Hi, joiners and sign makers keep asking us for a flatbed CNC router that takes really big sheets without sawing them up first. They're small firms: one operator, an unheated shop (10 to 30 °C), dust everywhere. Let's build one with a vacuum table and hold-down rollers for bowed boards, and 3000 x 6000 mm of cutting area. Most work is MDF, ply and plastics, plus some hardwood. It should cut through 25 mm in one pass with a 12 mm cutter at 10 m/min, and solid pieces up to 70 mm thick have to pass under everything. Rapid moves of 25 m/min would do, with cut parts true to 0.3 mm. People will park a stack of boards on it, so allow 1000 kg spread over the table.

With everything moving, it has to stay inside an 8 x 4.5 m bay and under a 2.2 m mezzanine. Keep it below 4.5 tonnes for the lifting gear our customers hire. They have 380 V three-phase, 18 kW for the lot including the pumps, and air at 6 bar. The control cabinet and vacuum pumps stand apart and are a separate job. The pumps connect to 50 mm PVC pipe at the rear, and dust extraction comes on a 100 mm hose. Hitting a stop button mustn't let anything heavy drop.

We'd make about 40 a year and want to sell at around €25,000, so changing cutters by hand is fine. Remember we're a welding and machining shop: our biggest mill travels only 1.3 m, and two fitters put the whole thing together.

## Design

**What the cut and the bay ask for**

A 25 mm deep, 12 mm wide slot at 10 m/min removes 50,000 mm³/s. At 0.1 J/mm³ for dense wood that is 5 kW, so I take a 6 kW, 24,000 rpm air-cooled spindle with a hand-tightened ER32 collet. At 18,000 rpm that is 3.2 N·m, which on a 6 mm cutter radius gives 533 N. I size the structure for 750 N, to cover a blunt cutter.

A fixed bridge with a moving table would need about twice the table's 6.1 m, or 12.2 m, and the bay is 8 m. So the bed stands still and a gantry runs along it.

**A flat bed from a 1.3 m mill**

A casting this size needs a huge pattern for 40 machines a year. I weld the bed from sawn S235 tube instead: 200 x 200 x 8 side beams on five legs a side, with 80 x 100 x 6 cross members between them. Laser-cut plates make the legs and gussets.

Tube walls are not straight enough for rails. Raw 50 x 25 bars are therefore welded along the side beams, the weldment is stress-relieved, and only then are the bars milled. They come in 1080 and 600 mm lengths, so each fits one travel of the mill. Each cut leaves a shoulder that locates the rail or the rack. The bed is moved on between lengths, and every joint needs checking with a straightedge. That is the price of the small mill.

With 1000 kg spread over 20 cross members, each takes 490 N over 2760 mm. It sags 5WL³/384EI = 0.25 mm, before any help from the middle posts.

**A table that seals and stays light**

A 25 mm steel top would weigh 3.05 x 6.1 x 0.025 x 7850 = 3650 kg, which leaves only 850 kg for the rest of the machine. MDF is light and cheap but leaks air and swells. I use ten PVC panels, skimmed from 25 to 24 mm by the machine's own spindle after fitting. That also removes the sag from dead weight.

Each panel is a vacuum field with its own hand valve, reached from the left side. Grooves at 32.5 mm pitch take foam cord round the work. PVC grows about 58 ppm/K more than steel, so a 1523 mm panel gains 1.8 mm over 20 K. It has 1 mm of play at each edge and round each screw.

At 0.4 bar and a friction of 0.3, holding 750 N takes 62,500 mm², a piece 250 mm square. Smaller pieces need tabs.

**Stiffness across three metres**

The gantry beam is a 140 x 220 x 8 steel tube on short 150 mm square columns. With 750 N at mid-span over 3374 mm, it bends FL³/48EI = 0.17 mm along the bed. An aluminium tube of the same section would bend three times as far, 0.50 mm, and miss the 0.3 mm target alone.

The columns have milled feet and dowels, so they return to the same place. Two size-25 profile rails on the beam's front carry the carriage on four blocks. Their seats are 1200 mm lengths, to suit the same mill. Two more blocks run under each gantry foot.

**Driving six metres**

A 25 mm ball screw 6.2 m long would whip below 200 rpm, while 25 m/min on a 10 mm lead asks for 2500. So X and Y use helical racks. Y has a motor on each side, because the rails are 3224 mm apart.

Each drive is a 12 N·m closed-loop stepper, a 5:1 planetary gearhead and a 30-tooth pinion of 23.9 mm pitch radius. Servos would run faster, but the price aim decides for steppers. One motor turn moves 30 mm, so 30 m/min is 1000 rpm. There the motor gives about 4 N·m, and 4 x 5 x 0.9 / 0.0239 = 750 N.

- **Y:** the moving mass is about 530 kg. Cutting takes 533 N and 1 m/s² another 530 N, against 1500 N from two drives. With the head at one end of the beam, though, the nearer drive takes about 820 N. It gives 750 N at full speed and must find the rest in the higher torque that the motor has at 10 m/min; its torque curve must show 4.4 N·m there before release.
- **X:** cutting plus about 75 N for the 73 kg head comes to 608 N, against 750 N. A 750 N cut leaves nothing for acceleration, so it must run below full speed.
- **Z:** a 25 x 10 ball screw suits this short stroke. Its motor gives 2 N·m running: 2 x 0.9 x 2π / 0.010 = 1130 N, against about 300 N of weight plus the plunge.

At rest a rack drive puts 54 N·m through a gearhead rated for 100. The pinion's axial thrust is 2250 x tan 19.5° = 800 N, against 1550 N allowed.

**Pressing bowed sheets flat**

One roller runs on each side of the cutter. Swinging arms would shift the roller along the bed as it drops, so I lift it straight up on 25 mm posts in 112 mm long bushes. A cylinder beside each post moves it through a yoke, which leaves most of the side load to the long bush.

Two 40 mm cylinders lift 2 x 1055 mm² x 0.5 MPa = 1055 N, against about 440 N of roller. They press down at only 0.1 MPa, 250 N. Clamp collars stop a roller from dropping off the sheet's edge. They must be reset by hand for each thickness.

The 50 x 12 steel tube sags about 3.6 mm between its bearings, so a raised roller clears the table by 77 mm in the middle. The bearings are self-aligning to suit.

**What happens at a stop**

The Z slide would fall by itself: 294 N on a 10 mm lead is 0.47 N·m. Its motor has a 4 N·m spring brake. Pilot check valves hold a raised roller up, and dumping the air takes the pressure off a lowered one.

X and Y have no brake. At 0.5 m/s the gantry carries 66 J, and two 40 J buffers share it. The nearer takes about 300 x 0.5² / 2 = 38 J when the head is at its end, too close on a calculated mass, so stronger ones must be fitted. They spare the machine, not a person in the gantry's way. Before release, contact bumpers across the gantry, front and rear, must trigger a stop, and the drives must brake X and Y before their power is cut. With the head at one end, the nearer drive brakes about 300 kg with 750 N, which takes 300 x 0.5² / (2 x 750) = 0.05 m; that the bumpers give way further than this, delay included, is to be tested.

The stop buttons sit at the front of the bed and on the beam, with none at the rear. Before release, one more must go on the bed's rear beam, where the pumps are connected.

**Leads, hoses and plugs**

A chain in a tray on the right feeds the gantry, and a smaller one on the beam feeds the head. The small one bends at 66 mm. A thick spindle cable would suffer there, so the spindle gets four single 6 mm cores, which bend at about eleven diameters.

Two equal junction boards gather switches, valves and the brake. Each output plug has its own pole count, so the brake cannot be plugged into the steady supply.

**Making and building it**

Tube is sawn. Covers are laser-cut and folded from 1.5 mm DC01, which needs no special tooling. Carriage and slide plates are milled from 6061, all well within the mill's travel. Three printed PA12 guards cover the pinions.

1. Weld, relieve, mill and paint the bed.
2. Fit rails, racks, pipes, table and skirts.
3. Build gantry and head on stands, so both fitters can work at once, and run them on.
4. Fit the drives and set each mesh with its jack screw.
5. Add rollers, covers, chains and leads, then skim and groove the table.

For service, the pans under the side hoods and the back of the head cover unscrew. An oiler feeds all guide blocks and the ball nut; the racks are greased by hand.

**Check against the brief**

- **Cutting area 3000 x 6000:** met; travels are 3040 and 6133 mm.
- **70 mm stock:** met, with 77 mm at the lowest point of a raised roller.
- **25 mm in one pass at 10 m/min:** the power is there; the cut is to be tested.
- **Rapids of 25 m/min:** 30 by calculation, to be tested.
- **0.3 mm:** missed on long parts away from 20 °C, otherwise to be tested. The beam takes 0.17 mm in the heaviest cut, and its twist, the columns, guides, slide and seat joints add to it. So does backlash, 0.08 mm in the mesh and 0.03 mm in the gearhead, so the mesh must be set closer and the beam stiffened first. A bed 10 K warmer or colder puts 6000 x 12 ppm x 10 = 0.7 mm of error on a full-length part; the control must correct this from a bed sensor, which isn't in the model yet.
- **1000 kg on the table:** met, with 0.25 mm of sag and about 3 MPa of bending stress against 235.
- **Bay and mezzanine:** met without the dust hose, at about 7.05 x 3.94 x 1.92 m. The length includes the hoods at the front and a chain loop that swings some 0.3 m past the rear, so that end must stay clear.
- **4.5 t:** nominal 3.5 t, though adding up the pieces gives nearer 3.8 t. To be weighed.
- **Supply:** the 7.5 kW inverter and 1.7 kW of drives leave about 8.8 kW of the 18 for pumps. Air at 6 bar is enough.
- **Connections:** met in size, with a 50 mm main and a 100 mm dust spigot. The moving dust hose still needs an overhead hanger, which is not included and must fit into the 0.28 m left under the mezzanine.
- **Dust:** the guide blocks have wipers and the Y rack teeth face down, but rails and racks are uncovered; their wear is to be tested.
- **Nothing drops at a stop:** provided for by brake and check valves; to be tested.
- **Price:** not costed; parts and hours must be priced against the €25,000 before release. Steppers, sawn tube, PVC panels and the hand collet serve it.

The chain tray is no step, and it looks like one. Before release, a guard must keep people off it and off the chain loop at the rear. Along the tray it must pass under the right hood, which runs 436 mm above the floor; whether so low a guard is enough must be checked. The rear bumper must clear it at the end of travel, and guard and bumpers must fit into the 0.95 m of length that the bay has left. The model does not yet include the contact bumpers, the stronger buffers, the stiffer beam, the bed sensor, the braked stop of X and Y, the rear stop button or this guard.

design.py (build123d, millimetres) builds the pieces and their assembly, and ends with product, the parts list, where each made piece names the folder of its shop programs. Its other words: bodies: what moves as one, the first standing still; joins: how the copies of a body hold; joints: a tree, each at 0 in the pose drawn; stops: copies that meet at the end of a range; loops: pins that close a linkage; couples: gears, screws, belts and cables; cables: drawn only; order: each copy with the way it comes from, and how far; show: about six seconds of the product at work; carries: the load of its use; yearly: how many are made in a year; spec: the ratings, loads, sizes and flows of such a product; drives: what moves each axis; tools: tool points with their payload. Part 1 of 5:

FILE: design.py
"""Flatbed CNC router: welded bed, zoned vacuum table, rack-driven gantry, one spindle, two hold-down rollers."""

import math
from collections import defaultdict, namedtuple
from functools import cache

from build123d import *
from build123d.topology import SkipClean


RIGHT, LEFT, FRONT, REAR, UP, DOWN = (1, 0, 0), (-1, 0, 0), (0, 1, 0), (0, -1, 0), (0, 0, 1), (0, 0, -1)
SIDES = (1, -1)
CUT = Mode.SUBTRACT

# Metric screws: pitch, clearance hole, ISO 4762 head, key and counterbore, ISO 7380 head and key
PITCH = {3: 0.5, 4: 0.7, 5: 0.8, 6: 1.0, 8: 1.25, 10: 1.5, 12: 1.75, 20: 2.5}
CLEAR = {3: 3.4, 4: 4.5, 5: 5.5, 6: 6.6, 8: 9, 10: 11, 12: 13.5}
CAP_HEAD = {4: (7, 3), 5: (8.5, 4), 6: (10, 5), 8: (13, 6), 10: (16, 8), 12: (18, 10)}
COUNTERBORE = {5: (10, 9), 6: (11, 7), 8: (15, 9)}
BUTTON_HEAD = {3: (5.7, 2), 4: (7.6, 2.5), 5: (9.5, 3), 6: (10.5, 4)}
SHEET, LEAD_IN, VENT_D = 1.5, 0.5, 7
PRESS, SLIP, SHAFT_OVER = 0.02, 0.02, 0.01  # holes under size (N7) and over size (H7); shafts under a pressed ring (k5)

# Bed. y runs from the rear end face. Tubes are width, height, wall
BED_L, BED_HALF, BED_TOP, BED_UNDER = 6600, 1580, 715, 515
SIDE_TUBE, END_TUBE, TIE_TUBE = (200, 200, 8), (100, 200, 6), (80, 80, 5)
MEMBER_TUBE, BATTEN = (80, 100, 6), (30, 18)
CAP_T = 6
SIDE_BEAM_L = BED_L / 2 - END_TUBE[0]  # two lengths, butt-welded over the middle leg
SIDE_BEAM_X = BED_HALF - SIDE_TUBE[0] / 2
LEG, LEG_IN, CHEEK_T, WEB_T, SOLE_T, TOE_R, TOE_H, GUSSET = 200, 1350, 8, 6, 20, 72, 92, 110
LEG_OUT, LEG_SETBACK = LEG_IN + LEG, 4
LEG_PITCH, TIE_PITCH = (BED_L - 2 * LEG_SETBACK - LEG) / 4, (BED_L - 2 * LEG_SETBACK - TIE_TUBE[0]) / 4
LEG_YS = [BED_L / 2 + k * LEG_PITCH for k in range(-2, 3)]
TIE_YS = [BED_L / 2 + k * TIE_PITCH for k in range(-2, 3)]
TIE_Z, SIDE_TIE_X, SIDE_TIE_Z = 142, LEG_OUT - TIE_TUBE[0] / 2, 138
TIE_TOP = TIE_Z + TIE_TUBE[1] / 2
RATING_PLATE, RATING_AT, RATING_HOLES = (110, 64, 1), (1492, 658), (98, 52)
STOP_BUTTON_AT, STOP_BUTTON_HOLES, BEAM_STOP_X, STOP_WAY_D = (1200, 615), 88, 1765, 16  # one on the bed, one at each end of the beam

# Vacuum table: ten panels; pads and port lie on crossings of the grooves. The user lays foam cord in the grooves round the work
SKIM = 1  # off the fitted panels, by the machine's own spindle
PANEL_W, PANEL_L, PANEL_T, TABLE_START = 1525, 1220, 25 - SKIM, 440
PANEL_PLAY = 1  # off each edge and round each screw, for 20 K of warming
TABLE_TOP = BED_TOP + PANEL_T
PANEL_YS = [TABLE_START + k * PANEL_L for k in range(5)]
GRID, CELLS, GROOVE_W, GROOVE_DEPTH = 32.5, (45, 36), 6, 6
GROOVE_XS = [PANEL_W / 2 + (i - CELLS[0] / 2) * GRID for i in range(CELLS[0] + 1)]
GROOVE_YS = [PANEL_L / 2 + (j - CELLS[1] / 2) * GRID for j in range(CELLS[1] + 1)]
PAD_COLUMNS, PAD_ROWS = (14, 36), (8, 28)
PADS = [(GROOVE_XS[i], GROOVE_YS[j]) for i in PAD_COLUMNS for j in PAD_ROWS]
PORT, PORT_D, PANEL_HOLE, PANEL_COUNTERBORE = (GROOVE_XS[18], GROOVE_YS[12]), 32, 6 + 2 * PANEL_PLAY, (18 + 2 * PANEL_PLAY, 9)
BORDER_X, BORDER_Y = 14, 20
INNER_SCREWS = [(BORDER_X, y) for y in (BORDER_Y, PANEL_L / 2 - BORDER_Y, PANEL_L - BORDER_Y)]
OUTER_SCREWS = [(PANEL_W - BORDER_X, y) for y in (BORDER_Y, PANEL_L / 2, PANEL_L - BORDER_Y)]
PANEL_SCREWS = PADS + INNER_SCREWS + OUTER_SCREWS
MEMBER_STEPS = (0, GROOVE_YS[PAD_ROWS[0]], PANEL_L / 2, GROOVE_YS[PAD_ROWS[1]])  # four under each panel, and bearers under the middle seam
MEMBER_YS = [y + dy for y in PANEL_YS for dy in MEMBER_STEPS]
STRIP_X, STRIP_SLOT = PANEL_W + 2, 27
STRIP_L = BED_L / 2  # two lengths a side
STRIP_HOLES = [k * 590 for k in (-2.5, -1.5, -0.5, 0.5, 1.5, 2.5)]
STRIP_OUTLINE = [(0, 0), (38, 0), (38, 8), (73, 8), (73, 11), (68, 11), (68, 21), (73, 21), (73, 24), (32, 24), (32, 21), (35, 21),
                 (35, 3), (19, 3), (19, 21), (22, 21), (22, 24), (0, 24)]
STRIP_VOIDS = [[(3, 3), (16, 3), (16, 21), (3, 21)], [(38, 11), (65, 11), (65, 21), (38, 21)]]
DECK_W = 2980  # with a strip butt-welded to each end and dressed flush
DECK_T, DECK_REAR, DECK_XS, BATTEN_YS = 3, 6, (490, 1460), (40, 420)
DECK_TOP = BED_TOP + BATTEN[1] + DECK_T

# Skirts. Screws are distance from the bed's end, height
SKIRT_X, SKIRT_LOW, SKIRT_HIGH, SKIRT_FLANGE = 1578, 120, 513, 26
SLANT_TOP, SLANT_LOW, CORNER_START = 165, 350, 8
SKIRT_SEAM = 3150  # three sheets a side
LUG = (SKIRT_X - SHEET - LEG_OUT, 20, 26)
LUG_LOW, LUG_HIGH = 137, BED_UNDER - LUG[2] / 2
CORNER_SCREWS = [(26, LUG_LOW), (26, LUG_HIGH)]
END_SKIRT_SCREWS = [(192, LUG_HIGH), (390, LUG_LOW), *((y, z) for y in (940, 1670, 2250, 3110) for z in (LUG_LOW, LUG_HIGH))]
MID_SKIRT_SCREWS = [(3230, z) for z in (LUG_LOW, LUG_HIGH)]
SKIRT_SCREWS = [(end, z) for y, z in CORNER_SCREWS + END_SKIRT_SCREWS + MID_SKIRT_SCREWS for end in (y, BED_L - y)]

# Vacuum piping: 50 mm PVC pipe in solvent-weld sockets
PIPE_D, PIPE_WALL, PIPE_X, PIPE_START = 50, 3, -505, -45
PIPE_Z = TIE_TOP + PIPE_D / 2
FITTING_D, FITTING_ARM, SOCKET_FLOOR = 58, 58, 28
VALVE_PITCH, VALVE_Z, VALVE_ROWS, STEM_HOLE = 155, 295, (3690, 5280), 18
VALVE_YS = [[y + k * VALVE_PITCH for k in range(5)] for y in VALVE_ROWS]
BRANCH_YS = [y - VALVE_PITCH for y in VALVE_ROWS]
VALVE_WINDOW, VALVE_WINDOW_AT, GAUGE_Y, GAUGE_D = (1160, 200), (5580, 275), 5120, 52
VALVE_FLANGE, VALVE_FLANGE_SCREWS = (110, 70, 3), [(0, s * 43) for s in SIDES]
CLIP_HOLES, GAUGE_TAP_Y, BARB_D, BARB_L = 76, 5020, 8, 16
HOSE_D, HOSE_SOCKET = 32, 22  # flexible PVC pipe, cemented into valve and port

# Profile rails HGR25 and HGR20 with HGH..CA blocks
Guide = namedtuple("Guide", "width height screw grip block_w block_l top gap holes tapped")
GUIDE_25 = Guide(23, 22, 6, 13, 48, 84, 40, 5.5, (35, 35), 8)
GUIDE_20 = Guide(20, 17.5, 5, 9, 44, 77.5, 30, 4.6, (36, 32), 6)
RAIL_PITCH = 60
RAIL_X, RAIL_Z, Y_RAIL_L = 1612, 635, BED_L / 2
# Seats are raw bars that are welded on and milled once the weldment is stress-relieved; each cut leaves a shoulder for its rail or rack
SEAT_BAR, RAIL_SHOULDER, RACK_SHOULDER, RACK_LEDGE = (50, 25), 3, 5, 3
SEAT_W, SEAT_T = SEAT_BAR[0] - RACK_SHOULDER, SEAT_BAR[1] - RAIL_SHOULDER
SEAT_L, END_SEAT_L = 1080, 600  # butted lengths, each within one travel of the mill
SEAT_OUT = BED_HALF + SEAT_W
Y_STOP, Y_STOP_HOLES, Y_STOP_DOWELS, STOP_DOWEL = (40, 60, 20), 36, 16, (6, 20)
BUFFER_D, BUFFER_H = 20, 15
Y_BUFFER_D, Y_BUFFER_H = 25, 40  # two stop the coasting gantry, 66 J, in 15 mm, and one the carriage

# Helical rack and pinion, module 1.5, 5 mm transverse pitch
MODULE, TOOTH_PITCH, PINION_TEETH, BACKLASH = 1.5, 5, 30, 0.08
HELIX = math.acos(MODULE * math.pi / TOOTH_PITCH)
FLANK = math.atan(math.tan(math.radians(20)) / math.cos(HELIX))
PINION_R = PINION_TEETH * TOOTH_PITCH / (2 * math.pi)
RACK_W, RACK_BACK, RACK_LINE, RACK_PITCH, RACK_LONG, RACK_SHORT = 20, 10, 10.5, 120, 1320, 1080
RACK_Z, MESH = RAIL_Z - RACK_LEDGE - RACK_BACK, RACK_LINE + PINION_R

# Rack drive: a planetary gearhead on a sliding plate; z runs outward from the face under the plate, the rack lies toward +y
MOTOR_PLATE, PLATE_BOLTS, MESH_SETTING, PINION_WAY = (90, 140, 12), (60, 116), 2, 62
JACK_BLOCK, JACK_Y, JACK_HOLES = (40, 15, 12), -84, 26  # its screw pushes the pinion into mesh, and the plate's bolts lock it
GEAR_RATIO, GEARHEAD, GEARHEAD_L, GEARHEAD_RING, GEARHEAD_PILOT, GEARHEAD_PCD = 5, 90, 100, 58, (68, 4), 80  # frame size 090
SHAFT_D, SHAFT_ZS, SHAFT_THREAD_L, PINION_Z, HUB_D = 22, (-46, -10), 19, -35, 40
PINION_CLEAR = 2  # the teeth stand back from the face that the rack is screwed to
KEY, KEY_DEPTH = (6, 28), 3.5  # DIN 6885 A 6 x 6 x 28
END_WASHER, END_WASHER_Z = (8.4, 28, 2.5), MOTOR_PLATE[2] + SHAFT_ZS[0] - 0.5  # clear of the shaft's end, so the screw clamps the pinion to the shoulder
B6004, B2202 = (20, 27, 42, 12), (15, 30, 35, 14)  # bore, inner ring, outside, width; a 7004 has the sizes of a 6004
SEAT_6004 = (B6004[2] - PRESS, B6004[3])
MOTOR, MOTOR_HOLES, MOTOR_PILOT, MOTOR_SHAFT, MOTOR_FLANGE = 86, 69.6, 73, (14, 37), 10  # NEMA 34
AXIS_MOTOR_L, Z_MOTOR_L, MOTOR_SOCKETS = 172, 142, (42, 16)

# Gantry foot: x outward from the rail, y from the beam's back, z from the top of the blocks
GANTRY_Y, FOOT_Z = 3100, RAIL_Z + GUIDE_25.top
HOOD_YS, HOOD_TOP, HOOD_KNEE, HOOD_W, HOOD_EAVE, HOOD_CORNER = (-25, 530), 47, 163, 353, -20, (65, 80)
PAN_LOW, PAN_RIM, PAN_LAP = -239, [(0, -130), (58, -130), (280, -182), (360, -194)], 18
PAN_SCREWS, PAN_POST, PAN_POST_SCREW = [(100, -202), (405, -202)], (20, 6, 158), (13, -90)
ROOF_SCREWS = (298, 320), 190
HOOD_SCREWS = (13, 55, 98, 140)
SADDLE_XS, SADDLE_T, Y_BLOCK_YS = (-27, 170), 20, (30, 340)
DRIVE_PLATE_X, DRIVE_PLATE_T, DRIVE_PLATE_YS, DRIVE_PLATE_H = 48, 20, (35, 302), 185
DRIVE_PLATE_SCREWS, Y_PINION = (55, 110, 165, 212, 272), (260, RACK_Z - MESH - FOOT_Z)
Y_SWITCH, SWITCH_THREAD, SWITCH_L = (45, 367), (12, 1), 65  # home: it meets the front stop 25 before the buffer
Y_LIMIT, Y_SWITCH_TIP = (44, -45), RACK_Z + Y_STOP[2] / 2 + 2 - FOOT_Z  # it meets the rear stop 40 before the buffer
GUARD_W, GUARD_YS, GUARD_H, GUARD_WALL, GUARD_HOLES, GUARD_EAR = 68, (-38, 19), 28.5, 2.5, 32, -46  # round the pinions
GANTRY_EARTH, HOOD_SLOT, HOOD_SLOT_X, TRIM = (85, -55), (122, 44), 104, (100, 2, 6)
AIR_VALVE_AT, AIR_VALVE_HOLES, FOOT_MANIFOLD_AT, MANIFOLD_HOLES = (85, -135), 80, (85, -92), 56
COLUMN_TUBE, COLUMN_AT, COLUMN_GUSSET, COLUMN_GUSSET_X = (150, 150, 8), (75, 70), 180, 130
FACED_OFF = 1  # from both ends of the welded column, and from the pads of the welded beam
HAND_HOLE_D, HAND_HOLE_Z = 80, 35  # reaches the screws and leads inside the column
BASE_XS, BASE_YS, BASE_T = (-8, 158), (-15, 335), 20 - FACED_OFF
FLANGE_W, FLANGE_L, FLANGE_T, PAD_T = 250, 164, 20 - FACED_OFF, 20 - FACED_OFF
FLANGE_BOLTS, FLANGE_DOWEL_D = (206, 90), 8
COLUMN_BOLTS, BASE_BOLTS = [(78, 25), (128, 25), (128, 115)], [(20, 165), (20, 275), (100, 310)]  # from below and from above
BASE_DOWELS = [(78, 120), (78, 275)]
CABLE_WAY, CABLE_WAY_D, FOOT_OIL_WAY = (103, 70), 50, (88, -12)

# Gantry beam: y from its back, z from its underside
BEAM_TUBE, BEAM_HALF, BEAM_Z = (140, 220, 8), 1840, 950
DIAPHRAGM_PLAY = 3  # for the bore of a rolled tube; each plate is welded against the floor and the rails' wall
COLUMN_L = BEAM_Z - PAD_T - FLANGE_T - BASE_T - SADDLE_T - FOOT_Z
HATCH, HATCH_X, HATCH_Z, HATCH_HOLES, HATCH_SLOT, BUTTON_X = (200, 112), 1595, 62, 180, (78, 56), 10
X_RAIL_L, X_RAIL_ZS, X_SEAT_YS, X_SEAT_T, X_SEAT_BAR = 3600, (35, 185), (-13.5, 16.5), 6, 10
X_SEAT_L = X_RAIL_L / 3  # butted lengths, each within one travel of the mill
X_RACK_Y, RACK_SEAT_YS = 110, (-7, 13)
TAB, TAB_AT, TAB_HOLES = (34, 40, 50), (1820, 104), 20
X_HALF_TRAVEL, X_BLOCK, X_BLOCK_HOLES = 1520, (30, 68, 60), 34
OILER_AT, OILER_HOLES, OILER_WAY, OILER_WAY_D = (1768, 125), [(-68, 30), (48, 30)], (1812, 188), 16
BOX_SPACER, BOX_POSTS, CAP_WAY = 50, [(-45, -80), (45, 80)], (0, -55)
BOARD_BOX = (BOX_SPACER + SHEET, 136, 212)
BOARD, BOARD_HOLES, BOARD_SPACER, BEAM_BOARD_Z = (100, 60, 1.6), (90, 50), 10, 20
SHELF_XS, SHELF_W, SHELF_LOW, SHELF_LIP, TRAY_T = (-1812, 164), 130, -11, 29, 3

# Hold-down rollers
ROLLER_YS, ROLLER_D, ROLLER_COVER, ROLLER_TUBE, ROLLER_HALF = (185, 485), 62, 3000, (50, 12), 1600  # wall
ROLLER_Z = TABLE_TOP + ROLLER_D / 2 + 0.5
JOURNAL_D, JOURNAL_HEAD, JOURNAL_SPIGOT, JOURNAL_SHOULDER = 25, 6, 20, (20, 6)  # spigot and shoulder
SEAL_W, BEARING_FLOAT = 7, 1.5
# Each bearing block stands on a post in a long bush; a cylinder hangs beside it and moves it by a yoke
POST_X, POST_D, POST_STUD, LIFT = 86, 25, (13, 17), 80  # the stud's length in the block and in the post
BUSH_D, BUSH_L, BUSH_FLANGE, BUSH_HOLES = 40, 112, (50, 8), 36  # sizes of an LMK25L
CYLINDER_X, CYLINDER, CYLINDER_L, CYLINDER_HOLES, CYLINDER_GRIP, ROD_D = 140, 53, 115, 40, 108, 16  # compact cylinder 40 x 80
YOKE_Z, YOKE_W, YOKE_T = -CYLINDER_L - LIFT - 7, 36, 12
# The down stop: with the roller lying on the sheet, each collar is dropped onto a 0.3 feeler and clamped, so the roller sinks no further off the sheet
COLLAR_D, COLLAR_H, COLLAR_Z, STOP_RING_WALL = 45, 15, SADDLE_T + BASE_T, 8
POST_TOP = COLLAR_Z + COLLAR_H
ROLLER_BLOCK_XS, ROLLER_BLOCK_W, ROLLER_BLOCK_ZS, GREASE_X = (-27, 15), 45, (FOOT_Z + POST_TOP - ROLLER_Z, 23.5), -14  # from the middle of the bearing

# Head: x from the tool, y from the carriage plate's front, z from its lower end
HEAD_X, HEAD_Z, HEAD_W, PLATE_T, CARRIAGE_H = -590, 940, 200, 20, 500
HEAD_Y = GANTRY_Y + BEAM_TUBE[0] + X_SEAT_T + GUIDE_25.top + PLATE_T
X_BLOCKS = [(s * 55, z + BEAM_Z - HEAD_Z) for s in SIDES for z in X_RAIL_ZS]
X_SWITCH = (88, BEAM_Z + BEAM_TUBE[1] / 2 - HEAD_Z)
X_DOG_EARLY = 3  # each switch is still over its target when the carriage lies against the buffer
X_BLOCK_X, X_DOG_X = X_HALF_TRAVEL + HEAD_W / 2 + Y_BUFFER_H + X_BLOCK[0] / 2, X_HALF_TRAVEL + X_SWITCH[0] - X_DOG_EARLY
MOTOR_SHELF_Z, MOTOR_SHELF_END, MOTOR_SHELF_SCREWS = 261, -326, (-82, -28, 28, 82)
X_PINION_Y = GANTRY_Y + X_RACK_Y - MESH - HEAD_Y
HEAD_WAY, HEAD_WAY_AT, HEAD_OIL_WAYS = (84, 28), (36, -301), [(s * 55, -36) for s in SIDES]
LOW_OIL_WAY, Z_OIL_WAY, NUT_OIL_WAY, OIL_WAY_D = (0, -31), (70, 352), (26, 430), 10
Z_RAIL_X, Z_RAIL_L, Z_BLOCK_ZS = 55, 480, (265, 405)
SCREW_Y, SCREW_D, SCREW_LEAD = 27, 25, 10
FOOT_PLATE_END, TOP_PLATE_END, TOP_PLATE_T, END_PLATE_SCREWS = 52, 72, 30, (-82, -60, 60, 82)
Z_BUFFERS, Z_SWITCH = [(s * 72, 41) for s in SIDES], (0, 398)  # the ball nut passes the switch 24 before the top buffers
MOUNT, MOUNT_H, MOUNT_BORES, MOUNT_STEP, MOUNT_WINDOW, RING_CLEAR = 90, 75, (70, 68), 18, 30, 36
BEARING_CAP, BEARING_CAP_HOLES, CAP_PINCH = (66, 8), 38, 0.3  # the outer rings stand proud, so the cap clamps them
RISER_XS, RISER_T, SLIDE_ZS = (32, 85), 24, (220, 445)
SLIDE_Y, SLIDE_W, SLIDE_LOW = GUIDE_20.top + RISER_T, 170, 100
NUT_D, NUT_HOLES, HOUSING_W, HOUSING_ZS = 40, 36, 60, (312, 370)  # SFU2510 ball nut
HOUSING_SCREWS = [(s * 22, z) for s in SIDES for z in (322, 342)]
SPINDLE_Y, SPINDLE_ZS, NOSE_D, NOSE_Z, TOOL_Z = 141, (100, 355), 90, 50, -14  # the tip can go 18 under the table's face
SPINDLE_W, SPINDLE_FAN_T, SPINDLE_DUCT, STATOR_D = 120, 38, (110, 112), 104
TERMINAL_BOX, TERMINAL_TOP = (22, 36, 60), 300
COLLET_Z = NOSE_Z - 34  # ER32, DIN 6499
SPINDLE_BOLTS = [(s * 70, z) for s in SIDES for z in (130, 190, 320)]
SHOE_W, SHOE_T, SHOE_Z, SPIGOT_X, SPIGOT, BRUSH_H = 124, 12, NOSE_Z + 13, 150, (100, 2, 50), 80
SHOE_EARS, SHOE_SLIT, SHOE_SCREW_X = (80, 25), 3, -70
HEAD_BOARD_Z, HEAD_MANIFOLD_Z, SLIDE_MANIFOLD_Z, HEAD_MANIFOLD_HOLES, OIL_PORT_PITCH = 440, 370, 405, 78, 11
COVER_HALF = HEAD_W / 2 + SHEET
COVER_YS, COVER_ZS, COVER_SLOPE, COVER_STEP, COVER_FLANGE = (-336, 75), (263, 750), 95, (-2, 495), 24
BACK_SCREWS = [(s * 88, z) for s in SIDES for z in (292, 467, 642)]
COVER_SHELF_SCREWS, COVER_PLATE_SCREWS = (-280, -170, -60), [(-PLATE_T / 2, z) for z in (285, 385, 485)]
COVER_SCREWS = [(y, MOTOR_SHELF_Z + PLATE_T / 2) for y in COVER_SHELF_SCREWS] + COVER_PLATE_SCREWS
FAN, FAN_T, FAN_HOLES, GUARD_T = 120, 25, 105, 6
FAN_PLANE = Plane((0, COVER_YS[0] + COVER_SLOPE / 2, COVER_ZS[1] - COVER_SLOPE / 2), RIGHT, (0, -1, 1))
CONDUIT_D, GLAND_D, HEAD_GLAND, SLIDE_GLAND = 28, 32, (0, -99), (60, 125)
SPINDLE_COVER_END, SPINDLE_COVER_ZS, SPINDLE_COVER_SCREWS = 230, (140, 442), (175, 365)

# Cable chains: links in the lower run, single links that roll up, links in the upper run
Chain = namedtuple("Chain", "name pitch height width lower rolling upper rise caps")
CHAIN_BEND, CHAIN_CHEEK, CHAIN_FOOT, CHAIN_HOLE = 40, 8, 3, 30
TRAY_X, TRAY_W, TRAY_Z, TRAY_LIP, TRAY_SCREWS = 1728, 130, 186, 21, 72
TRAY_YS = (0, 1680, 3800)  # two lengths that meet on a bracket
TRAY_BRACKET_YS, TRAY_WINDOW, TRAY_WINDOW_YS = (26, 940, 1670, 2250, 2870, 3490), (60, 160), (255, 735, 1300, 2500, 3000)
BRACKET_T, BRACKET_W, BRACKET_FOOT, BRACKET_TIP = 3, 40, 12, 20
BRACKET_LOW = LUG_LOW - LUG[2] / 2 - TRAY_Z
BRACKET_ZS, BRACKET_LUG_H = (LUG_LOW, 172), 60
SUPPORT_Y, SUPPORT_H, SUPPORT_W, SUPPORT_HOLES, SUPPORT_D = 3420, 150, 50, 30, 50  # the roller that carries the upper run over the plugs
Y_TOW, X_TOW, X_CHAIN_Y = (-85, -55), -75, -65
Y_CHAIN = Chain("Y chain", 70, 50, 110, 19, 10, 25, FOOT_Z + Y_TOW[1] - TRAY_Z - TRAY_T - 25 - CHAIN_FOOT, False)
X_CHAIN = Chain("X chain", 45, 35, 78, 13, 12, 16, HEAD_Z + MOTOR_SHELF_Z - BEAM_Z - SHELF_LOW - TRAY_T - 35 - 2 * CHAIN_FOOT, True)
CONNECTOR_Y, CONNECTOR_HOLES, REGULATOR_Y, EARTH_AT = 3610, 180, 3770, (3370, 70)
CONNECTOR_L, DUMP_VALVE_END = 160, -48


# ---------------------------------------------------------------- patterns and features

def row(length, pitch):
    """Evenly spaced places about the middle of a length, half a pitch from each end."""
    return [(k + 0.5) * pitch - length / 2 for k in range(round(length / pitch))]


def corners(w, h, at=(0, 0)):
    return [(at[0] + a * w / 2, at[1] + b * h / 2) for a, b in ((-1, -1), (1, -1), (1, 1), (-1, 1))]


def pair(w, at=(0, 0)):
    return [(at[0] + s * w / 2, at[1]) for s in SIDES]


def on(way, level, points):
    """Places on the face that looks along way at that level; points give the two other coordinates in x, y, z order."""
    k = [abs(v) for v in way].index(1)
    return [Plane((*p[:k], level, *p[k:]), z_dir=way).location for p in points]


def block(xs, ys, zs, mode=Mode.ADD):
    with Locations((sum(xs) / 2, sum(ys) / 2, sum(zs) / 2)):
        Box(*(abs(b - a) for a, b in (xs, ys, zs)), mode=mode)


def about(size, middle=0):
    return (middle - size / 2, middle + size / 2)


def boss(places, d, height, mode=Mode.ADD):
    with Locations(places):
        Cylinder(d / 2, height, align=(Align.CENTER, Align.CENTER, Align.MIN), mode=mode)


def disc(d, z0, z1, mode=Mode.ADD):
    boss((0, 0, z0), d, z1 - z0, mode)


def prism(plane, points, span, mode=Mode.ADD):
    """A polygon on the plane, extruded from one offset to the other."""
    with BuildSketch(plane.offset(span[0])) as outline:
        Polygon(*points, align=None)
    extrude(outline.sketch, span[1] - span[0], dir=plane.z_dir, mode=mode)


def hexagon(flats, z0, z1, mode=Mode.ADD):
    with BuildSketch(Plane.XY.offset(z0)) as outline:
        RegularPolygon(flats / 2, 6, major_radius=False)
    extrude(outline.sketch, z1 - z0, mode=mode)


def slab(plane, w, h, r, t, at=(0, 0), mode=Mode.ADD):
    with BuildSketch(plane) as outline:
        with Locations(at):
            RectangleRounded(w, h, r)
    extrude(outline.sketch, t, mode=mode)


def slots(plane, places, length, width, depth, rotation=0):
    with BuildSketch(plane) as outline:
        with Locations(places):
            SlotOverall(length, width, rotation=rotation)
    extrude(outline.sketch, depth, mode=CUT)


def turned(profile, mode=Mode.ADD):
    """Radii and heights, revolved about z."""
    with BuildSketch(Plane.XZ) as half:
        Polygon(*profile, align=None)
    revolve(half.sketch, Axis.Z, mode=mode)


def drill(places, d, depth):
    with Locations(places):
        Cylinder(d / 2, depth, align=(Align.CENTER, Align.CENTER, Align.MAX), mode=CUT)


def tap(places, m, depth):
    """A blind thread; its core hole runs three pitches deeper."""
    drill(places, round(m - PITCH[m] + 0.01, 1), depth + 3 * PITCH[m])
    drill(places, m, depth)


def counterbore(places, m, depth):
    drill(places, CLEAR[m], depth)
    drill(places, *COUNTERBORE[m])


def ream(places, d, depth):
    """A blind dowel hole; its drilled hole runs deeper."""
    drill(places, round(d - 0.2, 1), depth + 3)
    drill(places, d, depth)


def seat(places, d, depth):
    """A bored seat with its lead-in."""
    drill(places, d, depth)
    with Locations(places):
        Cone(d / 2, d / 2 + LEAD_IN, LEAD_IN, align=(Align.CENTER, Align.CENTER, Align.MAX), mode=CUT)


def box_tube(plane, section, length):
    w, h, wall = section
    with BuildSketch(plane) as outline:
        RectangleRounded(w, h, 2 * wall)
        RectangleRounded(w - 2 * wall, h - 2 * wall, wall, mode=CUT)
    extrude(outline.sketch, length / 2, both=True)


def fold(plane, points, t, span):
    """Sheet folded along its outer face, which turns left at each point; the inside radius is one thickness."""
    outer = [Vector(*p) for p in points]
    lefts = [Vector(a.Y - b.Y, b.X - a.X).normalized() for a, b in zip(outer, outer[1:])]
    inner = [p + (a + b) * (t / (1 + a.dot(b))) for p, a, b in zip(outer, lefts[:1] + lefts, lefts + lefts[-1:])]
    with BuildSketch(plane.offset(span[0])) as section:
        Polygon(*outer, *inner[::-1], align=None)
        for line, radius in ((outer, 2 * t), (inner, t)):
            fillet([section.vertices().sort_by_distance(p)[0] for p in line[1:-1]], radius)
    extrude(section.sketch, span[1] - span[0], dir=plane.z_dir)


def chain_pose(chain, rolled=0):
    """Heading and length of each stretch from the fixed end on, once so many links have rolled off the lower run."""
    lengths = [n * chain.pitch for n in (chain.lower, *[1] * (chain.rolling + 4), chain.upper)]
    low, high = 0, 20
    for _ in range(40):
        slope = (low + high) / 2
        headings = [180, *(max(slope, min(180, 180 - CHAIN_BEND * (k + 0.75 + rolled))) for k in range(-chain.rolling, 4)), slope]
        rise = sum(n * math.sin(math.radians(h)) for h, n in zip(headings, lengths))
        low, high = (slope, high) if rise < chain.rise else (low, slope)
    return list(zip(headings, lengths))


def chain_reach(chain, rolled=0):
    return sum(n * math.cos(math.radians(h)) for h, n in chain_pose(chain, rolled))


Y_ANCHOR = GANTRY_Y + Y_TOW[0] - chain_reach(Y_CHAIN)
X_ANCHOR = HEAD_X + X_TOW - chain_reach(X_CHAIN)


# ---------------------------------------------------------------- bed

def make_leg_cheek():
    with BuildPart() as p:
        with BuildSketch(Plane.XZ):
            with BuildLine():
                Polyline((LEG, TOE_H), (LEG, BED_UNDER), (0, BED_UNDER), (0, 0), (LEG + TOE_R, 0), (LEG + TOE_R, TOE_H - TOE_R))
                RadiusArc((LEG, TOE_H), (LEG + TOE_R, TOE_H - TOE_R), TOE_R)
            make_face()
        extrude(amount=CHEEK_T / 2, both=True)
    return p.part


def make_leg_web():
    with BuildPart() as p:
        block(about(WEB_T), about(LEG - 2 * CHEEK_T), (0, BED_UNDER - SOLE_T))
    return p.part


def make_leg_sole():
    with BuildPart() as p:
        block((0, LEG + TOE_R), about(LEG - 2 * CHEEK_T), (0, SOLE_T))
        drill(on(UP, SOLE_T, [(LEG + TOE_R / 2 + 4, 0)]), 20, SOLE_T)  # M20 for a levelling bolt
    return p.part


def gusset(size):
    with BuildPart() as p:
        prism(Plane.XY, [(0, 0), (size, 0), (size, CHEEK_T), (CHEEK_T, size), (0, size)], about(CHEEK_T))
    return p.part


def make_leg_gusset():
    return gusset(GUSSET)


def tie(length):
    with BuildPart() as p:
        box_tube(Plane.YZ, TIE_TUBE, length)
        drill(on(DOWN, -TIE_TUBE[1] / 2, [(0, 0)]), VENT_D, TIE_TUBE[2])  # weld vent
    return p.part


def make_end_tie():
    return tie(2 * LEG_IN)


def make_cross_tie():
    with BuildPart() as p:
        add(make_end_tie())
        drill(on(UP, TIE_TUBE[1] / 2, pair(CLIP_HOLES, (PIPE_X, 0))), 5, TIE_TUBE[2])
    return p.part


def make_side_tie():
    return tie(LEG_PITCH - LEG)


def make_spine():
    return tie(TIE_PITCH - TIE_TUBE[0])


def make_end_post():
    return tie(BED_UNDER - TIE_TOP)


def make_table_post():
    return tie(BED_TOP - TIE_TUBE[1] - TIE_TOP)


def make_short_bearer():
    return tie(MEMBER_STEPS[1] - MEMBER_TUBE[0])


def make_long_bearer():
    return tie(MEMBER_STEPS[2] - MEMBER_STEPS[1] - MEMBER_TUBE[0])


def side_beam(side, end):
    middle = (BED_L + end * SIDE_BEAM_L) / 2
    screws = [(x, y0 + y) for y0 in PANEL_YS for x, y in OUTER_SCREWS]
    screws += [(STRIP_X + STRIP_SLOT, (BED_L + end * STRIP_L) / 2 + y) for y in STRIP_HOLES]
    holes = [(side * (x - SIDE_BEAM_X), y - middle) for x, y in screws if abs(y - middle) < SIDE_BEAM_L / 2]
    with BuildPart() as p:
        box_tube(Plane.XZ, SIDE_TUBE, SIDE_BEAM_L)
        drill(on(UP, SIDE_TUBE[1] / 2, holes[:-len(STRIP_HOLES)]), 6, SIDE_TUBE[2])
        drill(on(UP, SIDE_TUBE[1] / 2, holes[-len(STRIP_HOLES):]), 5, SIDE_TUBE[2])
    return p.part


def make_side_beam_right_rear():
    return side_beam(1, -1)


def make_side_beam_right_front():
    return side_beam(1, 1)


def make_side_beam_left_rear():
    return side_beam(-1, -1)


def make_side_beam_left_front():
    return side_beam(-1, 1)


def make_rear_beam():
    with BuildPart() as p:
        box_tube(Plane.YZ, END_TUBE, 2 * (BED_HALF - CAP_T))
        drill(on(REAR, -END_TUBE[0] / 2, corners(*RATING_HOLES, (RATING_AT[0], RATING_AT[1] - BED_TOP + END_TUBE[1] / 2))), 3, END_TUBE[2])
    return p.part


def make_front_beam():
    y = PANEL_YS[-1] + PANEL_L - BORDER_Y - BED_L + END_TUBE[0] / 2
    with BuildPart() as p:
        box_tube(Plane.YZ, END_TUBE, 2 * (BED_HALF - CAP_T))
        drill(on(UP, END_TUBE[1] / 2, [(s * x, y) for s in SIDES for x in (BORDER_X, PANEL_W - BORDER_X)]), 6, END_TUBE[2])
        drill(on(FRONT, END_TUBE[0] / 2, pair(STOP_BUTTON_HOLES, (STOP_BUTTON_AT[0], 0))), 5, END_TUBE[2])
    return p.part


def make_end_cap():
    with BuildPart() as p:
        slab(Plane.YZ.offset(-CAP_T / 2), *END_TUBE[:2], 2 * END_TUBE[2], CAP_T)
    return p.part


def make_cross_member():
    holes = corners(2 * BORDER_X, 2 * BORDER_Y) + [(s * GROOVE_XS[i], 0) for s in SIDES for i in PAD_COLUMNS]
    with BuildPart() as p:
        box_tube(Plane.YZ, MEMBER_TUBE, 2 * (BED_HALF - SIDE_TUBE[0]))
        drill(on(UP, MEMBER_TUBE[1] / 2, holes), 6, MEMBER_TUBE[2])
    return p.part


def make_deck_batten():
    with BuildPart() as p:
        Box(2 * PANEL_W - 50, *BATTEN)
        drill(on(UP, BATTEN[1] / 2, [(s * x, 0) for s in SIDES for x in DECK_XS]), 5, BATTEN[1])
    return p.part


def make_skirt_lug():
    with BuildPart() as p:
        Box(*LUG)
        drill(on(RIGHT, LUG[0] / 2, [(0, 0)]), 6, LUG[0])
    return p.part


def make_bracket_lug():
    with BuildPart() as p:
        block(about(LUG[0]), about(LUG[1]), (BRACKET_LOW, BRACKET_LOW + BRACKET_LUG_H))
        drill(on(RIGHT, LUG[0] / 2, [(0, z - TRAY_Z) for z in BRACKET_ZS]), 6, LUG[0])
    return p.part


RAIL_CORNER, RACK_CORNER = (RAIL_X - BED_HALF - GUIDE_25.width / 2, 0, 0), (SEAT_W, 0, -RACK_LEDGE)


def y_seat(length):
    with BuildPart() as p:
        block((0, SEAT_BAR[0]), about(length), (-SEAT_T, RAIL_SHOULDER))
        block((RAIL_CORNER[0], SEAT_BAR[0]), about(length), (0, RAIL_SHOULDER), CUT)
        block((SEAT_W, SEAT_BAR[0]), about(length), (-SEAT_T, -RACK_LEDGE), CUT)
        drill(on(UP, 0, [(RAIL_X - BED_HALF, y) for y in row(length, RAIL_PITCH)]), 6, SEAT_T)
        tap(on(RIGHT, SEAT_W, [(y, RACK_Z - RAIL_Z) for y in row(length, RACK_PITCH)]), 6, 14)
    return p.part


def make_y_rail_seat():
    return y_seat(SEAT_L)


def make_y_end_seat():
    plain, stops = y_seat(END_SEAT_L), pair(END_SEAT_L - Y_STOP[1], (0, RACK_Z - RAIL_Z))
    with BuildPart() as p:
        add(plain)
        tap(on(RIGHT, SEAT_W, [q for at in stops for q in pair(Y_STOP_HOLES, at)]), 8, 16)
        ream(on(RIGHT, SEAT_W, [q for at in stops for q in pair(Y_STOP_DOWELS, at)]), STOP_DOWEL[0] - PRESS, STOP_DOWEL[1] / 2 + 1)
    return p.part


def make_y_stop():
    with BuildPart() as p:
        block((0, Y_STOP[0]), about(Y_STOP[1]), about(Y_STOP[2]))
        counterbore(on(RIGHT, Y_STOP[0], pair(Y_STOP_HOLES)), 8, Y_STOP[0])
        ream(on(LEFT, 0, pair(Y_STOP_DOWELS)), STOP_DOWEL[0] + SLIP, STOP_DOWEL[1] / 2 + 1)
    return p.part


def make_rating_plate():
    with BuildPart() as p:
        slab(Plane.XZ, *RATING_PLATE[:2], 3, RATING_PLATE[2])
        drill(on(FRONT, 0, corners(*RATING_HOLES)), CLEAR[3], RATING_PLATE[2])
    return p.part


# ---------------------------------------------------------------- table, skirts and pipes

@cache
def make_table_panel_right():
    cells = [(x + GRID / 2, y + GRID / 2) for x in GROOVE_XS[:-1] for y in GROOVE_YS[:-1]]
    lands = [corners(GRID - GROOVE_W, GRID - GROOVE_W, c) for c in cells if all(math.dist(c, pad) > GRID for pad in PADS)]
    lands += [corners(2 * GRID - GROOVE_W, 2 * GRID - GROOVE_W, pad) for pad in PADS]
    with BuildSketch() as field:
        with Locations((PANEL_W / 2, PANEL_L / 2)):
            RectangleRounded(CELLS[0] * GRID + GROOVE_W, CELLS[1] * GRID + GROOVE_W, GROOVE_W / 2)
    grooves = Face(field.wire(), [Wire.make_polygon(land) for land in lands])
    with SkipClean(), BuildPart() as p:
        block((PANEL_PLAY, PANEL_W - PANEL_PLAY), (PANEL_PLAY, PANEL_L - PANEL_PLAY), (-PANEL_T, 0))
        drill(on(UP, 0, PANEL_SCREWS), PANEL_HOLE, PANEL_T)
        drill(on(UP, 0, PANEL_SCREWS), *PANEL_COUNTERBORE)
        drill(on(UP, 0, [PORT]), PORT_D, PANEL_T)
        extrude(grooves, GROOVE_DEPTH, dir=DOWN, clean=False, mode=CUT)
    return p.part


def make_table_panel_left():
    return make_table_panel_right().mirror(Plane.YZ)


DECK_SECTION = [(TABLE_START - 1, 0), (DECK_REAR, 0), (DECK_REAR, BED_TOP + 1 - DECK_TOP)]


def make_deck():
    with BuildPart() as p:
        fold(Plane.YZ, DECK_SECTION, DECK_T, about(DECK_W))
        drill(on(UP, 0, [(s * x, y) for s in SIDES for x in DECK_XS for y in BATTEN_YS]), CLEAR[5], DECK_T)
    return p.part


def make_deck_end():
    with BuildPart() as p:
        fold(Plane.YZ, DECK_SECTION, DECK_T, about(STRIP_X - 1 - DECK_W / 2))
    return p.part


def make_edge_strip():
    with BuildPart() as p:
        with BuildSketch(Plane.XZ):
            Polygon(*STRIP_OUTLINE, align=None)
            for void in STRIP_VOIDS:
                Polygon(*void, align=None, mode=CUT)
        extrude(amount=STRIP_L / 2, both=True)
        drill(on(DOWN, 0, [(STRIP_SLOT, y) for y in STRIP_HOLES]), CLEAR[5], 3)
    return p.part


def skirt_sheet(ys, screws):
    """A left-hand skirt with its face on x = 0 and its lower edge folded in."""
    fold(Plane.XZ, [(0, SKIRT_HIGH), (0, SKIRT_LOW), (SKIRT_FLANGE, SKIRT_LOW)], SHEET, (-ys[1], -ys[0]))
    drill(on(LEFT, 0, screws), CLEAR[6], SHEET)


def slant(gap, mode):
    """All that lies between the bed's end and the slanted seam."""
    knee = SKIRT_LOW + 2 * SHEET
    prism(Plane.YZ, [(0, 0), (SLANT_LOW + gap, 0), (SLANT_LOW + gap, knee), (SLANT_TOP + gap, SKIRT_HIGH), (0, SKIRT_HIGH)], (0, SKIRT_FLANGE), mode)


def make_corner_panel_a():
    with BuildPart() as p:
        skirt_sheet((CORNER_START + 3 * SHEET, SLANT_LOW), CORNER_SCREWS)
        fold(Plane.XY, [(0, CORNER_START + 10), (0, CORNER_START), (SKIRT_FLANGE, CORNER_START)], SHEET, (SKIRT_LOW + 3 * SHEET, SKIRT_HIGH))
        slant(0, Mode.INTERSECT)
    return p.part


def make_corner_panel_b():
    return mirror(make_corner_panel_a(), Plane.XZ)


def make_end_skirt_a():
    with BuildPart() as p:
        skirt_sheet((SLANT_TOP, SKIRT_SEAM - 0.5), END_SKIRT_SCREWS)
        slant(0.5, CUT)
    return p.part


def with_brackets(sheet, ys):
    """The skirt with holes for the tray's brackets."""
    with BuildPart() as p:
        add(sheet)
        drill(on(LEFT, 0, [(y, z) for y in ys for z in BRACKET_ZS]), CLEAR[6], SHEET)
    return p.part


def make_tray_corner_panel():
    return with_brackets(make_corner_panel_b(), [-TRAY_BRACKET_YS[0]])


def make_end_skirt_b():
    return with_brackets(mirror(make_end_skirt_a(), Plane.XZ), [-y for y in TRAY_BRACKET_YS[1:-1]])


def make_tray_skirt():
    return with_brackets(make_end_skirt_a(), [BED_L - TRAY_BRACKET_YS[-1]])


def valve_holes(stems):
    drill(on(LEFT, 0, stems), STEM_HOLE, SHEET)
    drill(on(LEFT, 0, [(y + dy, z + dz) for y, z in stems for dy, dz in VALVE_FLANGE_SCREWS]), CLEAR[4], SHEET)


def make_valve_skirt():
    sheet = mirror(make_end_skirt_a(), Plane.XZ)
    with BuildPart() as p:
        add(sheet)
        slab(Plane.YZ, *VALVE_WINDOW, 10, SHEET, (VALVE_WINDOW_AT[0] - BED_L, VALVE_WINDOW_AT[1]), CUT)
        valve_holes([(y - BED_L, VALVE_Z) for y in VALVE_YS[0]])
    return p.part


def make_valve_plate():
    y0, z0 = VALVE_WINDOW_AT
    with BuildPart() as p:
        slab(Plane.YZ, VALVE_WINDOW[0] + 36, VALVE_WINDOW[1] + 36, 10, SHEET)
        valve_holes([(y - y0, VALVE_Z - z0) for y in VALVE_YS[1]])
        drill(on(LEFT, 0, [(GAUGE_Y - y0, VALVE_Z - z0)]), GAUGE_D + 0.5, SHEET)
    return p.part


def make_middle_skirt():
    with BuildPart() as p:
        skirt_sheet(about(BED_L - 2 * SKIRT_SEAM), [(s * (BED_L / 2 - y), z) for s in SIDES for y, z in MID_SKIRT_SCREWS])
    return p.part


def pipe(d, wall, length):
    with BuildPart() as p:
        with BuildSketch():
            Circle(d / 2)
            Circle(d / 2 - wall, mode=CUT)
        extrude(amount=length)
    return p.part


def make_main_pipe():
    return pipe(PIPE_D, PIPE_WALL, BRANCH_YS[0] - SOCKET_FLOOR - PIPE_START)


def make_link_pipe():
    plain = pipe(PIPE_D, PIPE_WALL, BRANCH_YS[1] - BRANCH_YS[0] - 2 * SOCKET_FLOOR)
    with BuildPart() as p:
        add(plain)
        drill(on(LEFT, -PIPE_D / 2, [(0, GAUGE_TAP_Y - BRANCH_YS[0] - SOCKET_FLOOR)]), BARB_D, PIPE_D / 2)  # for the gauge
    return p.part


def make_branch_pipe():
    return pipe(PIPE_D, PIPE_WALL, SIDE_TIE_X + PIPE_X - 2 * SOCKET_FLOOR)


def make_pipe_nipple():
    return pipe(PIPE_D, PIPE_WALL, VALVE_PITCH - 2 * SOCKET_FLOOR)


def make_tray_bracket():
    reach, y = TRAY_X + TRAY_W / 2 - 10 - SKIRT_X, -BRACKET_W / 2
    with BuildPart() as p:
        fold(Plane.YZ, [(-y, 0), (y, 0), (y, BRACKET_LOW)], BRACKET_T, (BRACKET_FOOT, reach))
        prism(Plane.XZ, [(20, BRACKET_LOW), (reach, BRACKET_LOW), (reach, -BRACKET_TIP), (80, -BRACKET_TIP)], about(BRACKET_W), CUT)
        drill(on(UP, 0, pair(TRAY_SCREWS, (TRAY_X - SKIRT_X, 0))), CLEAR[5], BRACKET_T)
    return p.part


def make_bracket_foot():
    with BuildPart() as p:
        block((0, BRACKET_FOOT), about(BRACKET_W), (BRACKET_LOW, 0))
        drill(on(LEFT, 0, [(0, z - TRAY_Z) for z in BRACKET_ZS]), CLEAR[6], BRACKET_FOOT)
    return p.part


SUPPORT_SCREWS = corners(TRAY_SCREWS, SUPPORT_HOLES, (0, SUPPORT_Y))


def make_chain_post():
    x = TRAY_W / 2 + BRACKET_T
    with BuildPart() as p:
        fold(Plane.XZ, [(TRAY_SCREWS / 2 - 16, -BRACKET_T), (x, -BRACKET_T), (x, SUPPORT_H + SUPPORT_D)], BRACKET_T, about(SUPPORT_W))
        fillet(p.edges().filter_by(Axis.X).group_by(Axis.Z)[-1], 12)
        drill(on(UP, 0, [(TRAY_SCREWS / 2, s * SUPPORT_HOLES / 2) for s in SIDES]), CLEAR[5], BRACKET_T)
        drill(on(RIGHT, x, [(0, SUPPORT_H)]), CLEAR[6], BRACKET_T)
    return p.part

def tray(start, end):
    holes = [q for y in (*TRAY_BRACKET_YS, REGULATOR_Y) for q in pair(TRAY_SCREWS, (0, y))] + SUPPORT_SCREWS
    holes += pair(Y_CHAIN.width / 2, (0, round(Y_ANCHOR + CHAIN_HOLE, 1))) + [(0, CONNECTOR_Y + s * CONNECTOR_HOLES / 2) for s in SIDES]
    with BuildPart() as p:
        fold(Plane.XZ, [(-TRAY_W / 2, TRAY_LIP), (-TRAY_W / 2, 0), (TRAY_W / 2, 0), (TRAY_W / 2, TRAY_LIP)], TRAY_T, (start - end + 1, 0))
        slab(Plane.XY, *TRAY_WINDOW, 20, TRAY_T, [(0, y - start) for y in TRAY_WINDOW_YS if start < y < end], CUT)
        drill(on(DOWN, 0, [(x, y - start) for x, y in holes if start < y < end]), CLEAR[5], TRAY_T)
    return p.part


def make_rear_tray():
    return tray(*TRAY_YS[:2])


def make_front_tray():
    return tray(*TRAY_YS[1:])


# ---------------------------------------------------------------- gantry

BEAM_STOPS = pair(2 * BEAM_STOP_X, (0, BEAM_TUBE[1] / 2))


def make_gantry_beam():
    depth, height, wall = BEAM_TUBE
    hatches = [(x, HATCH_Z) for x in (-HATCH_X, 0, HATCH_X)]
    with BuildPart() as p:
        box_tube(Plane((0, depth / 2, height / 2), FRONT, RIGHT), BEAM_TUBE, 2 * (BEAM_HALF - CAP_T))
        drill(on(REAR, 0, hatches) + on(DOWN, 0, pair(2 * (RAIL_X + CABLE_WAY[0]), (0, CABLE_WAY[1]))), CABLE_WAY_D, wall)
        drill(on(REAR, 0, [OILER_WAY]), OILER_WAY_D, wall)
        drill(on(FRONT, depth, BEAM_STOPS), STOP_WAY_D, wall)
        drill(on(FRONT, depth, [q for at in BEAM_STOPS for q in pair(STOP_BUTTON_HOLES, at)]), 5, wall)
        drill(on(REAR, 0, [q for at in hatches for q in pair(HATCH_HOLES, at)]), 5, wall)
        drill(on(FRONT, depth, corners(2 * X_BLOCK_X, X_BLOCK_HOLES, (0, height / 2)) + pair(2 * X_DOG_X, (0, height / 2))), 8, wall)
        drill(on(REAR, 0, [(OILER_AT[0] + x, OILER_AT[1] + z) for x, z in OILER_HOLES])
              + on(UP, height, corners(2 * TAB_AT[0], TAB_HOLES, (0, TAB_AT[1])))
              + on(UP, height, [(x, X_RACK_Y) for x in row(RACK_LONG + 2 * RACK_SHORT, RACK_PITCH)])
              + on(FRONT, depth, [(x, z) for z in X_RAIL_ZS for x in row(X_RAIL_L, RAIL_PITCH)]), 6, wall)
    return p.part


def make_beam_diaphragm():
    depth, height, wall = BEAM_TUBE
    with BuildPart() as p:
        slab(Plane.YZ.offset(-CAP_T / 2), depth - 2 * wall - DIAPHRAGM_PLAY, height - 2 * wall - DIAPHRAGM_PLAY, 2 * wall, CAP_T)
        drill(on(RIGHT, CAP_T / 2, [(0, (height - DIAPHRAGM_PLAY) / 2)]), 3 * wall, CAP_T)  # passes the tube's seam
        slab(Plane.YZ.offset(-CAP_T / 2), 80, 160, 25, CAP_T, mode=CUT)
    return p.part


def make_beam_cap_left():
    with BuildPart() as p:
        slab(Plane.YZ.offset(-CAP_T / 2), *BEAM_TUBE[:2], 2 * BEAM_TUBE[2], CAP_T)
    return p.part


def make_beam_cap_right():
    with BuildPart() as p:
        add(make_beam_cap_left())
        drill(on(RIGHT, CAP_T / 2, [CAP_WAY]), CABLE_WAY_D, CAP_T)
        drill(on(RIGHT, CAP_T / 2, BOX_POSTS), 5, CAP_T)
        drill(on(RIGHT, CAP_T / 2, corners(*BOARD_HOLES, (0, BEAM_BOARD_Z))), 3, CAP_T)
    return p.part


X_RAIL_CORNER, X_RACK_CORNER = (0, GUIDE_25.width / 2, X_SEAT_T), (0, RACK_BACK, X_SEAT_T)


def flat_seat(ys, corner, length, pitch):
    with BuildPart() as p:
        block(about(length), ys, (0, X_SEAT_BAR))
        block(about(length), (ys[0], corner[1]), (X_SEAT_T, X_SEAT_BAR), CUT)
        drill(on(UP, X_SEAT_T, [(x, 0) for x in row(length, pitch)]), CLEAR[6], X_SEAT_T)
    return p.part


def make_x_rail_seat():
    return flat_seat(X_SEAT_YS, X_RAIL_CORNER, X_SEAT_L, RAIL_PITCH)


def make_long_rack_seat():
    return flat_seat(RACK_SEAT_YS, X_RACK_CORNER, X_SEAT_L, RACK_PITCH)


def make_short_rack_seat():
    return flat_seat(RACK_SEAT_YS, X_RACK_CORNER, RACK_SHORT, RACK_PITCH)


def flange(length, t, bolt_d, dowel_fit):
    with BuildPart() as p:
        slab(Plane.XY.offset(-t / 2), FLANGE_W, length, 5, t)
        drill(on(UP, t / 2, [(CABLE_WAY[0] - COLUMN_AT[0], 0)]), CABLE_WAY_D, t)
        drill(on(UP, t / 2, corners(*FLANGE_BOLTS)), bolt_d, t)
        drill(on(UP, t / 2, pair(FLANGE_BOLTS[0])), FLANGE_DOWEL_D + dowel_fit, t)
    return p.part


def make_beam_pad():
    return flange(BEAM_TUBE[0], PAD_T, 12, -PRESS)


def make_column_flange():
    return flange(FLANGE_L, FLANGE_T, CLEAR[12], SLIP)


def make_column():
    with BuildPart() as p:
        box_tube(Plane.XY, COLUMN_TUBE, COLUMN_L)
        drill(on(FRONT, COLUMN_TUBE[1] / 2, [(0, HAND_HOLE_Z)]), HAND_HOLE_D, COLUMN_TUBE[2])
    return p.part


def make_column_gusset():
    return gusset(COLUMN_GUSSET)


SADDLE_YS = (HOOD_YS[0] + SHEET, HOOD_YS[1] - SHEET)
BLOCK_SCREWS = [q for y in Y_BLOCK_YS for q in corners(*GUIDE_25.holes, (0, y))]
BUSH_SCREWS = [q for y in ROLLER_YS for q in corners(BUSH_HOLES, BUSH_HOLES, (POST_X, y))]
CYLINDER_SCREWS = [q for y in ROLLER_YS for q in corners(CYLINDER_HOLES, CYLINDER_HOLES, (CYLINDER_X, y))]


def make_column_base_right():
    top = BASE_T / 2
    with BuildPart() as p:
        block(BASE_XS, BASE_YS, about(BASE_T))
        fillet(p.edges().filter_by(Axis.Z), 5)
        drill(on(UP, top, [CABLE_WAY]), CABLE_WAY_D, BASE_T)
        drill(on(UP, top, [(POST_X, ROLLER_YS[0])]), POST_D + 4, BASE_T)
        drill(on(UP, top, COLUMN_BOLTS), 10, BASE_T)
        drill(on(UP, top, BASE_BOLTS), CLEAR[10], BASE_T)
        drill(on(UP, top, BASE_DOWELS), FLANGE_DOWEL_D + SLIP, BASE_T)
        drill(on(UP, top, [(x, y) for x, y in BLOCK_SCREWS if x > 0 and y < BASE_YS[1]]), COUNTERBORE[6][0], BASE_T)  # the saddle's screws come out through the base
        drill(on(UP, top, [(DRIVE_PLATE_X, y) for y in DRIVE_PLATE_SCREWS]), COUNTERBORE[8][0], BASE_T)
    return p.part


def make_column_base_left():
    return mirror(make_column_base_right(), Plane.YZ)


def make_saddle_right():
    ends = [(x, SADDLE_T / 2) for x in HOOD_SCREWS]
    with BuildPart() as p:
        block(SADDLE_XS, SADDLE_YS, (0, SADDLE_T))
        counterbore(on(UP, SADDLE_T, BLOCK_SCREWS), 6, SADDLE_T)
        counterbore(on(UP, SADDLE_T, [(DRIVE_PLATE_X, y) for y in DRIVE_PLATE_SCREWS]), 8, SADDLE_T)
        drill(on(UP, SADDLE_T, COLUMN_BOLTS), 10.5, SADDLE_T)
        drill(on(UP, SADDLE_T, [CABLE_WAY]), CABLE_WAY_D, SADDLE_T)
        drill(on(UP, SADDLE_T, BASE_BOLTS), 10, SADDLE_T)
        drill(on(UP, SADDLE_T, BASE_DOWELS), FLANGE_DOWEL_D - PRESS, SADDLE_T)
        drill(on(UP, SADDLE_T, [(POST_X, y) for y in ROLLER_YS]), POST_D + 2, SADDLE_T)
        drill(on(UP, SADDLE_T, BUSH_SCREWS + CYLINDER_SCREWS), 5, SADDLE_T)
        drill(on(UP, SADDLE_T, [Y_SWITCH]), SWITCH_THREAD[0], SADDLE_T)
        tap(on(REAR, SADDLE_YS[0], ends) + on(FRONT, SADDLE_YS[1], ends[::3]), 5, 12)
    return p.part


def make_saddle_left():
    return mirror(make_saddle_right(), Plane.YZ)


def drive_holes(way, level, at, t):
    """The holes for a rack drive whose pinion lies at that place, with the rack toward the second coordinate."""
    u, v = at
    drill(on(way, level, [at]), PINION_WAY, t)
    drill(on(way, level, corners(*PLATE_BOLTS, at)), 8, t)
    drill(on(way, level, pair(GUARD_HOLES, (u, v + GUARD_EAR)) + pair(JACK_HOLES, (u, v + JACK_Y))), 5, t)


def make_drive_plate():
    t, buffer = DRIVE_PLATE_T, [(0, RACK_Z - FOOT_Z)]
    with BuildPart() as p:
        block(about(t), DRIVE_PLATE_YS, (-DRIVE_PLATE_H, 0))
        drive_holes(RIGHT, t / 2, Y_PINION, t)
        drill(on(RIGHT, t / 2, pair(AIR_VALVE_HOLES, AIR_VALVE_AT) + pair(MANIFOLD_HOLES, FOOT_MANIFOLD_AT)), 5, t)
        drill(on(RIGHT, t / 2, [GANTRY_EARTH]), 6, t)
        drill(on(RIGHT, t / 2, [FOOT_OIL_WAY]), 11, t)
        tap(on(UP, 0, [(0, y) for y in DRIVE_PLATE_SCREWS]), 8, 17)
        tap(on(REAR, DRIVE_PLATE_YS[0], buffer) + on(FRONT, DRIVE_PLATE_YS[1], buffer), 8, 13)
    return p.part


def make_pinion_guard():
    with BuildPart() as p:
        block(about(GUARD_W), GUARD_YS, (0, GUARD_H))
        block(about(GUARD_W - 2 * GUARD_WALL), (GUARD_YS[0] + GUARD_WALL, GUARD_YS[1]), (0, GUARD_H - GUARD_WALL), CUT)
        fillet(p.edges().filter_by(Axis.Z).sort_by(Axis.Y)[:4], 10)
        slab(Plane.XY, GUARD_HOLES + 14, 20, 1.5, GUARD_WALL, (0, GUARD_EAR))
        drill(on(UP, GUARD_WALL, pair(GUARD_HOLES, (0, GUARD_EAR))), CLEAR[5], GUARD_WALL)
    return p.part


def hood_plan(out=0):
    (y0, y1), (dx, dy), x = HOOD_YS, HOOD_CORNER, HOOD_W
    turn = math.atan2(dy, dx)
    a, b = out * math.tan(turn / 2), out * math.tan(math.pi / 4 - turn / 2)
    return [(0, y0 - out), (x - dx + a, y0 - out), (x + out, y0 + dy - b), (x + out, y1 - dy + b), (x - dx + a, y1 + out), (0, y1 + out)]


ROOF_FALL = (HOOD_TOP - HOOD_EAVE) / (HOOD_W - HOOD_KNEE)
ROOF = [(HOOD_W + 20, HOOD_EAVE - 20 * ROOF_FALL), (HOOD_KNEE, HOOD_TOP), (0, HOOD_TOP)]
HOOD_SPAN = (-HOOD_YS[1] - 5, -HOOD_YS[0] + 5)
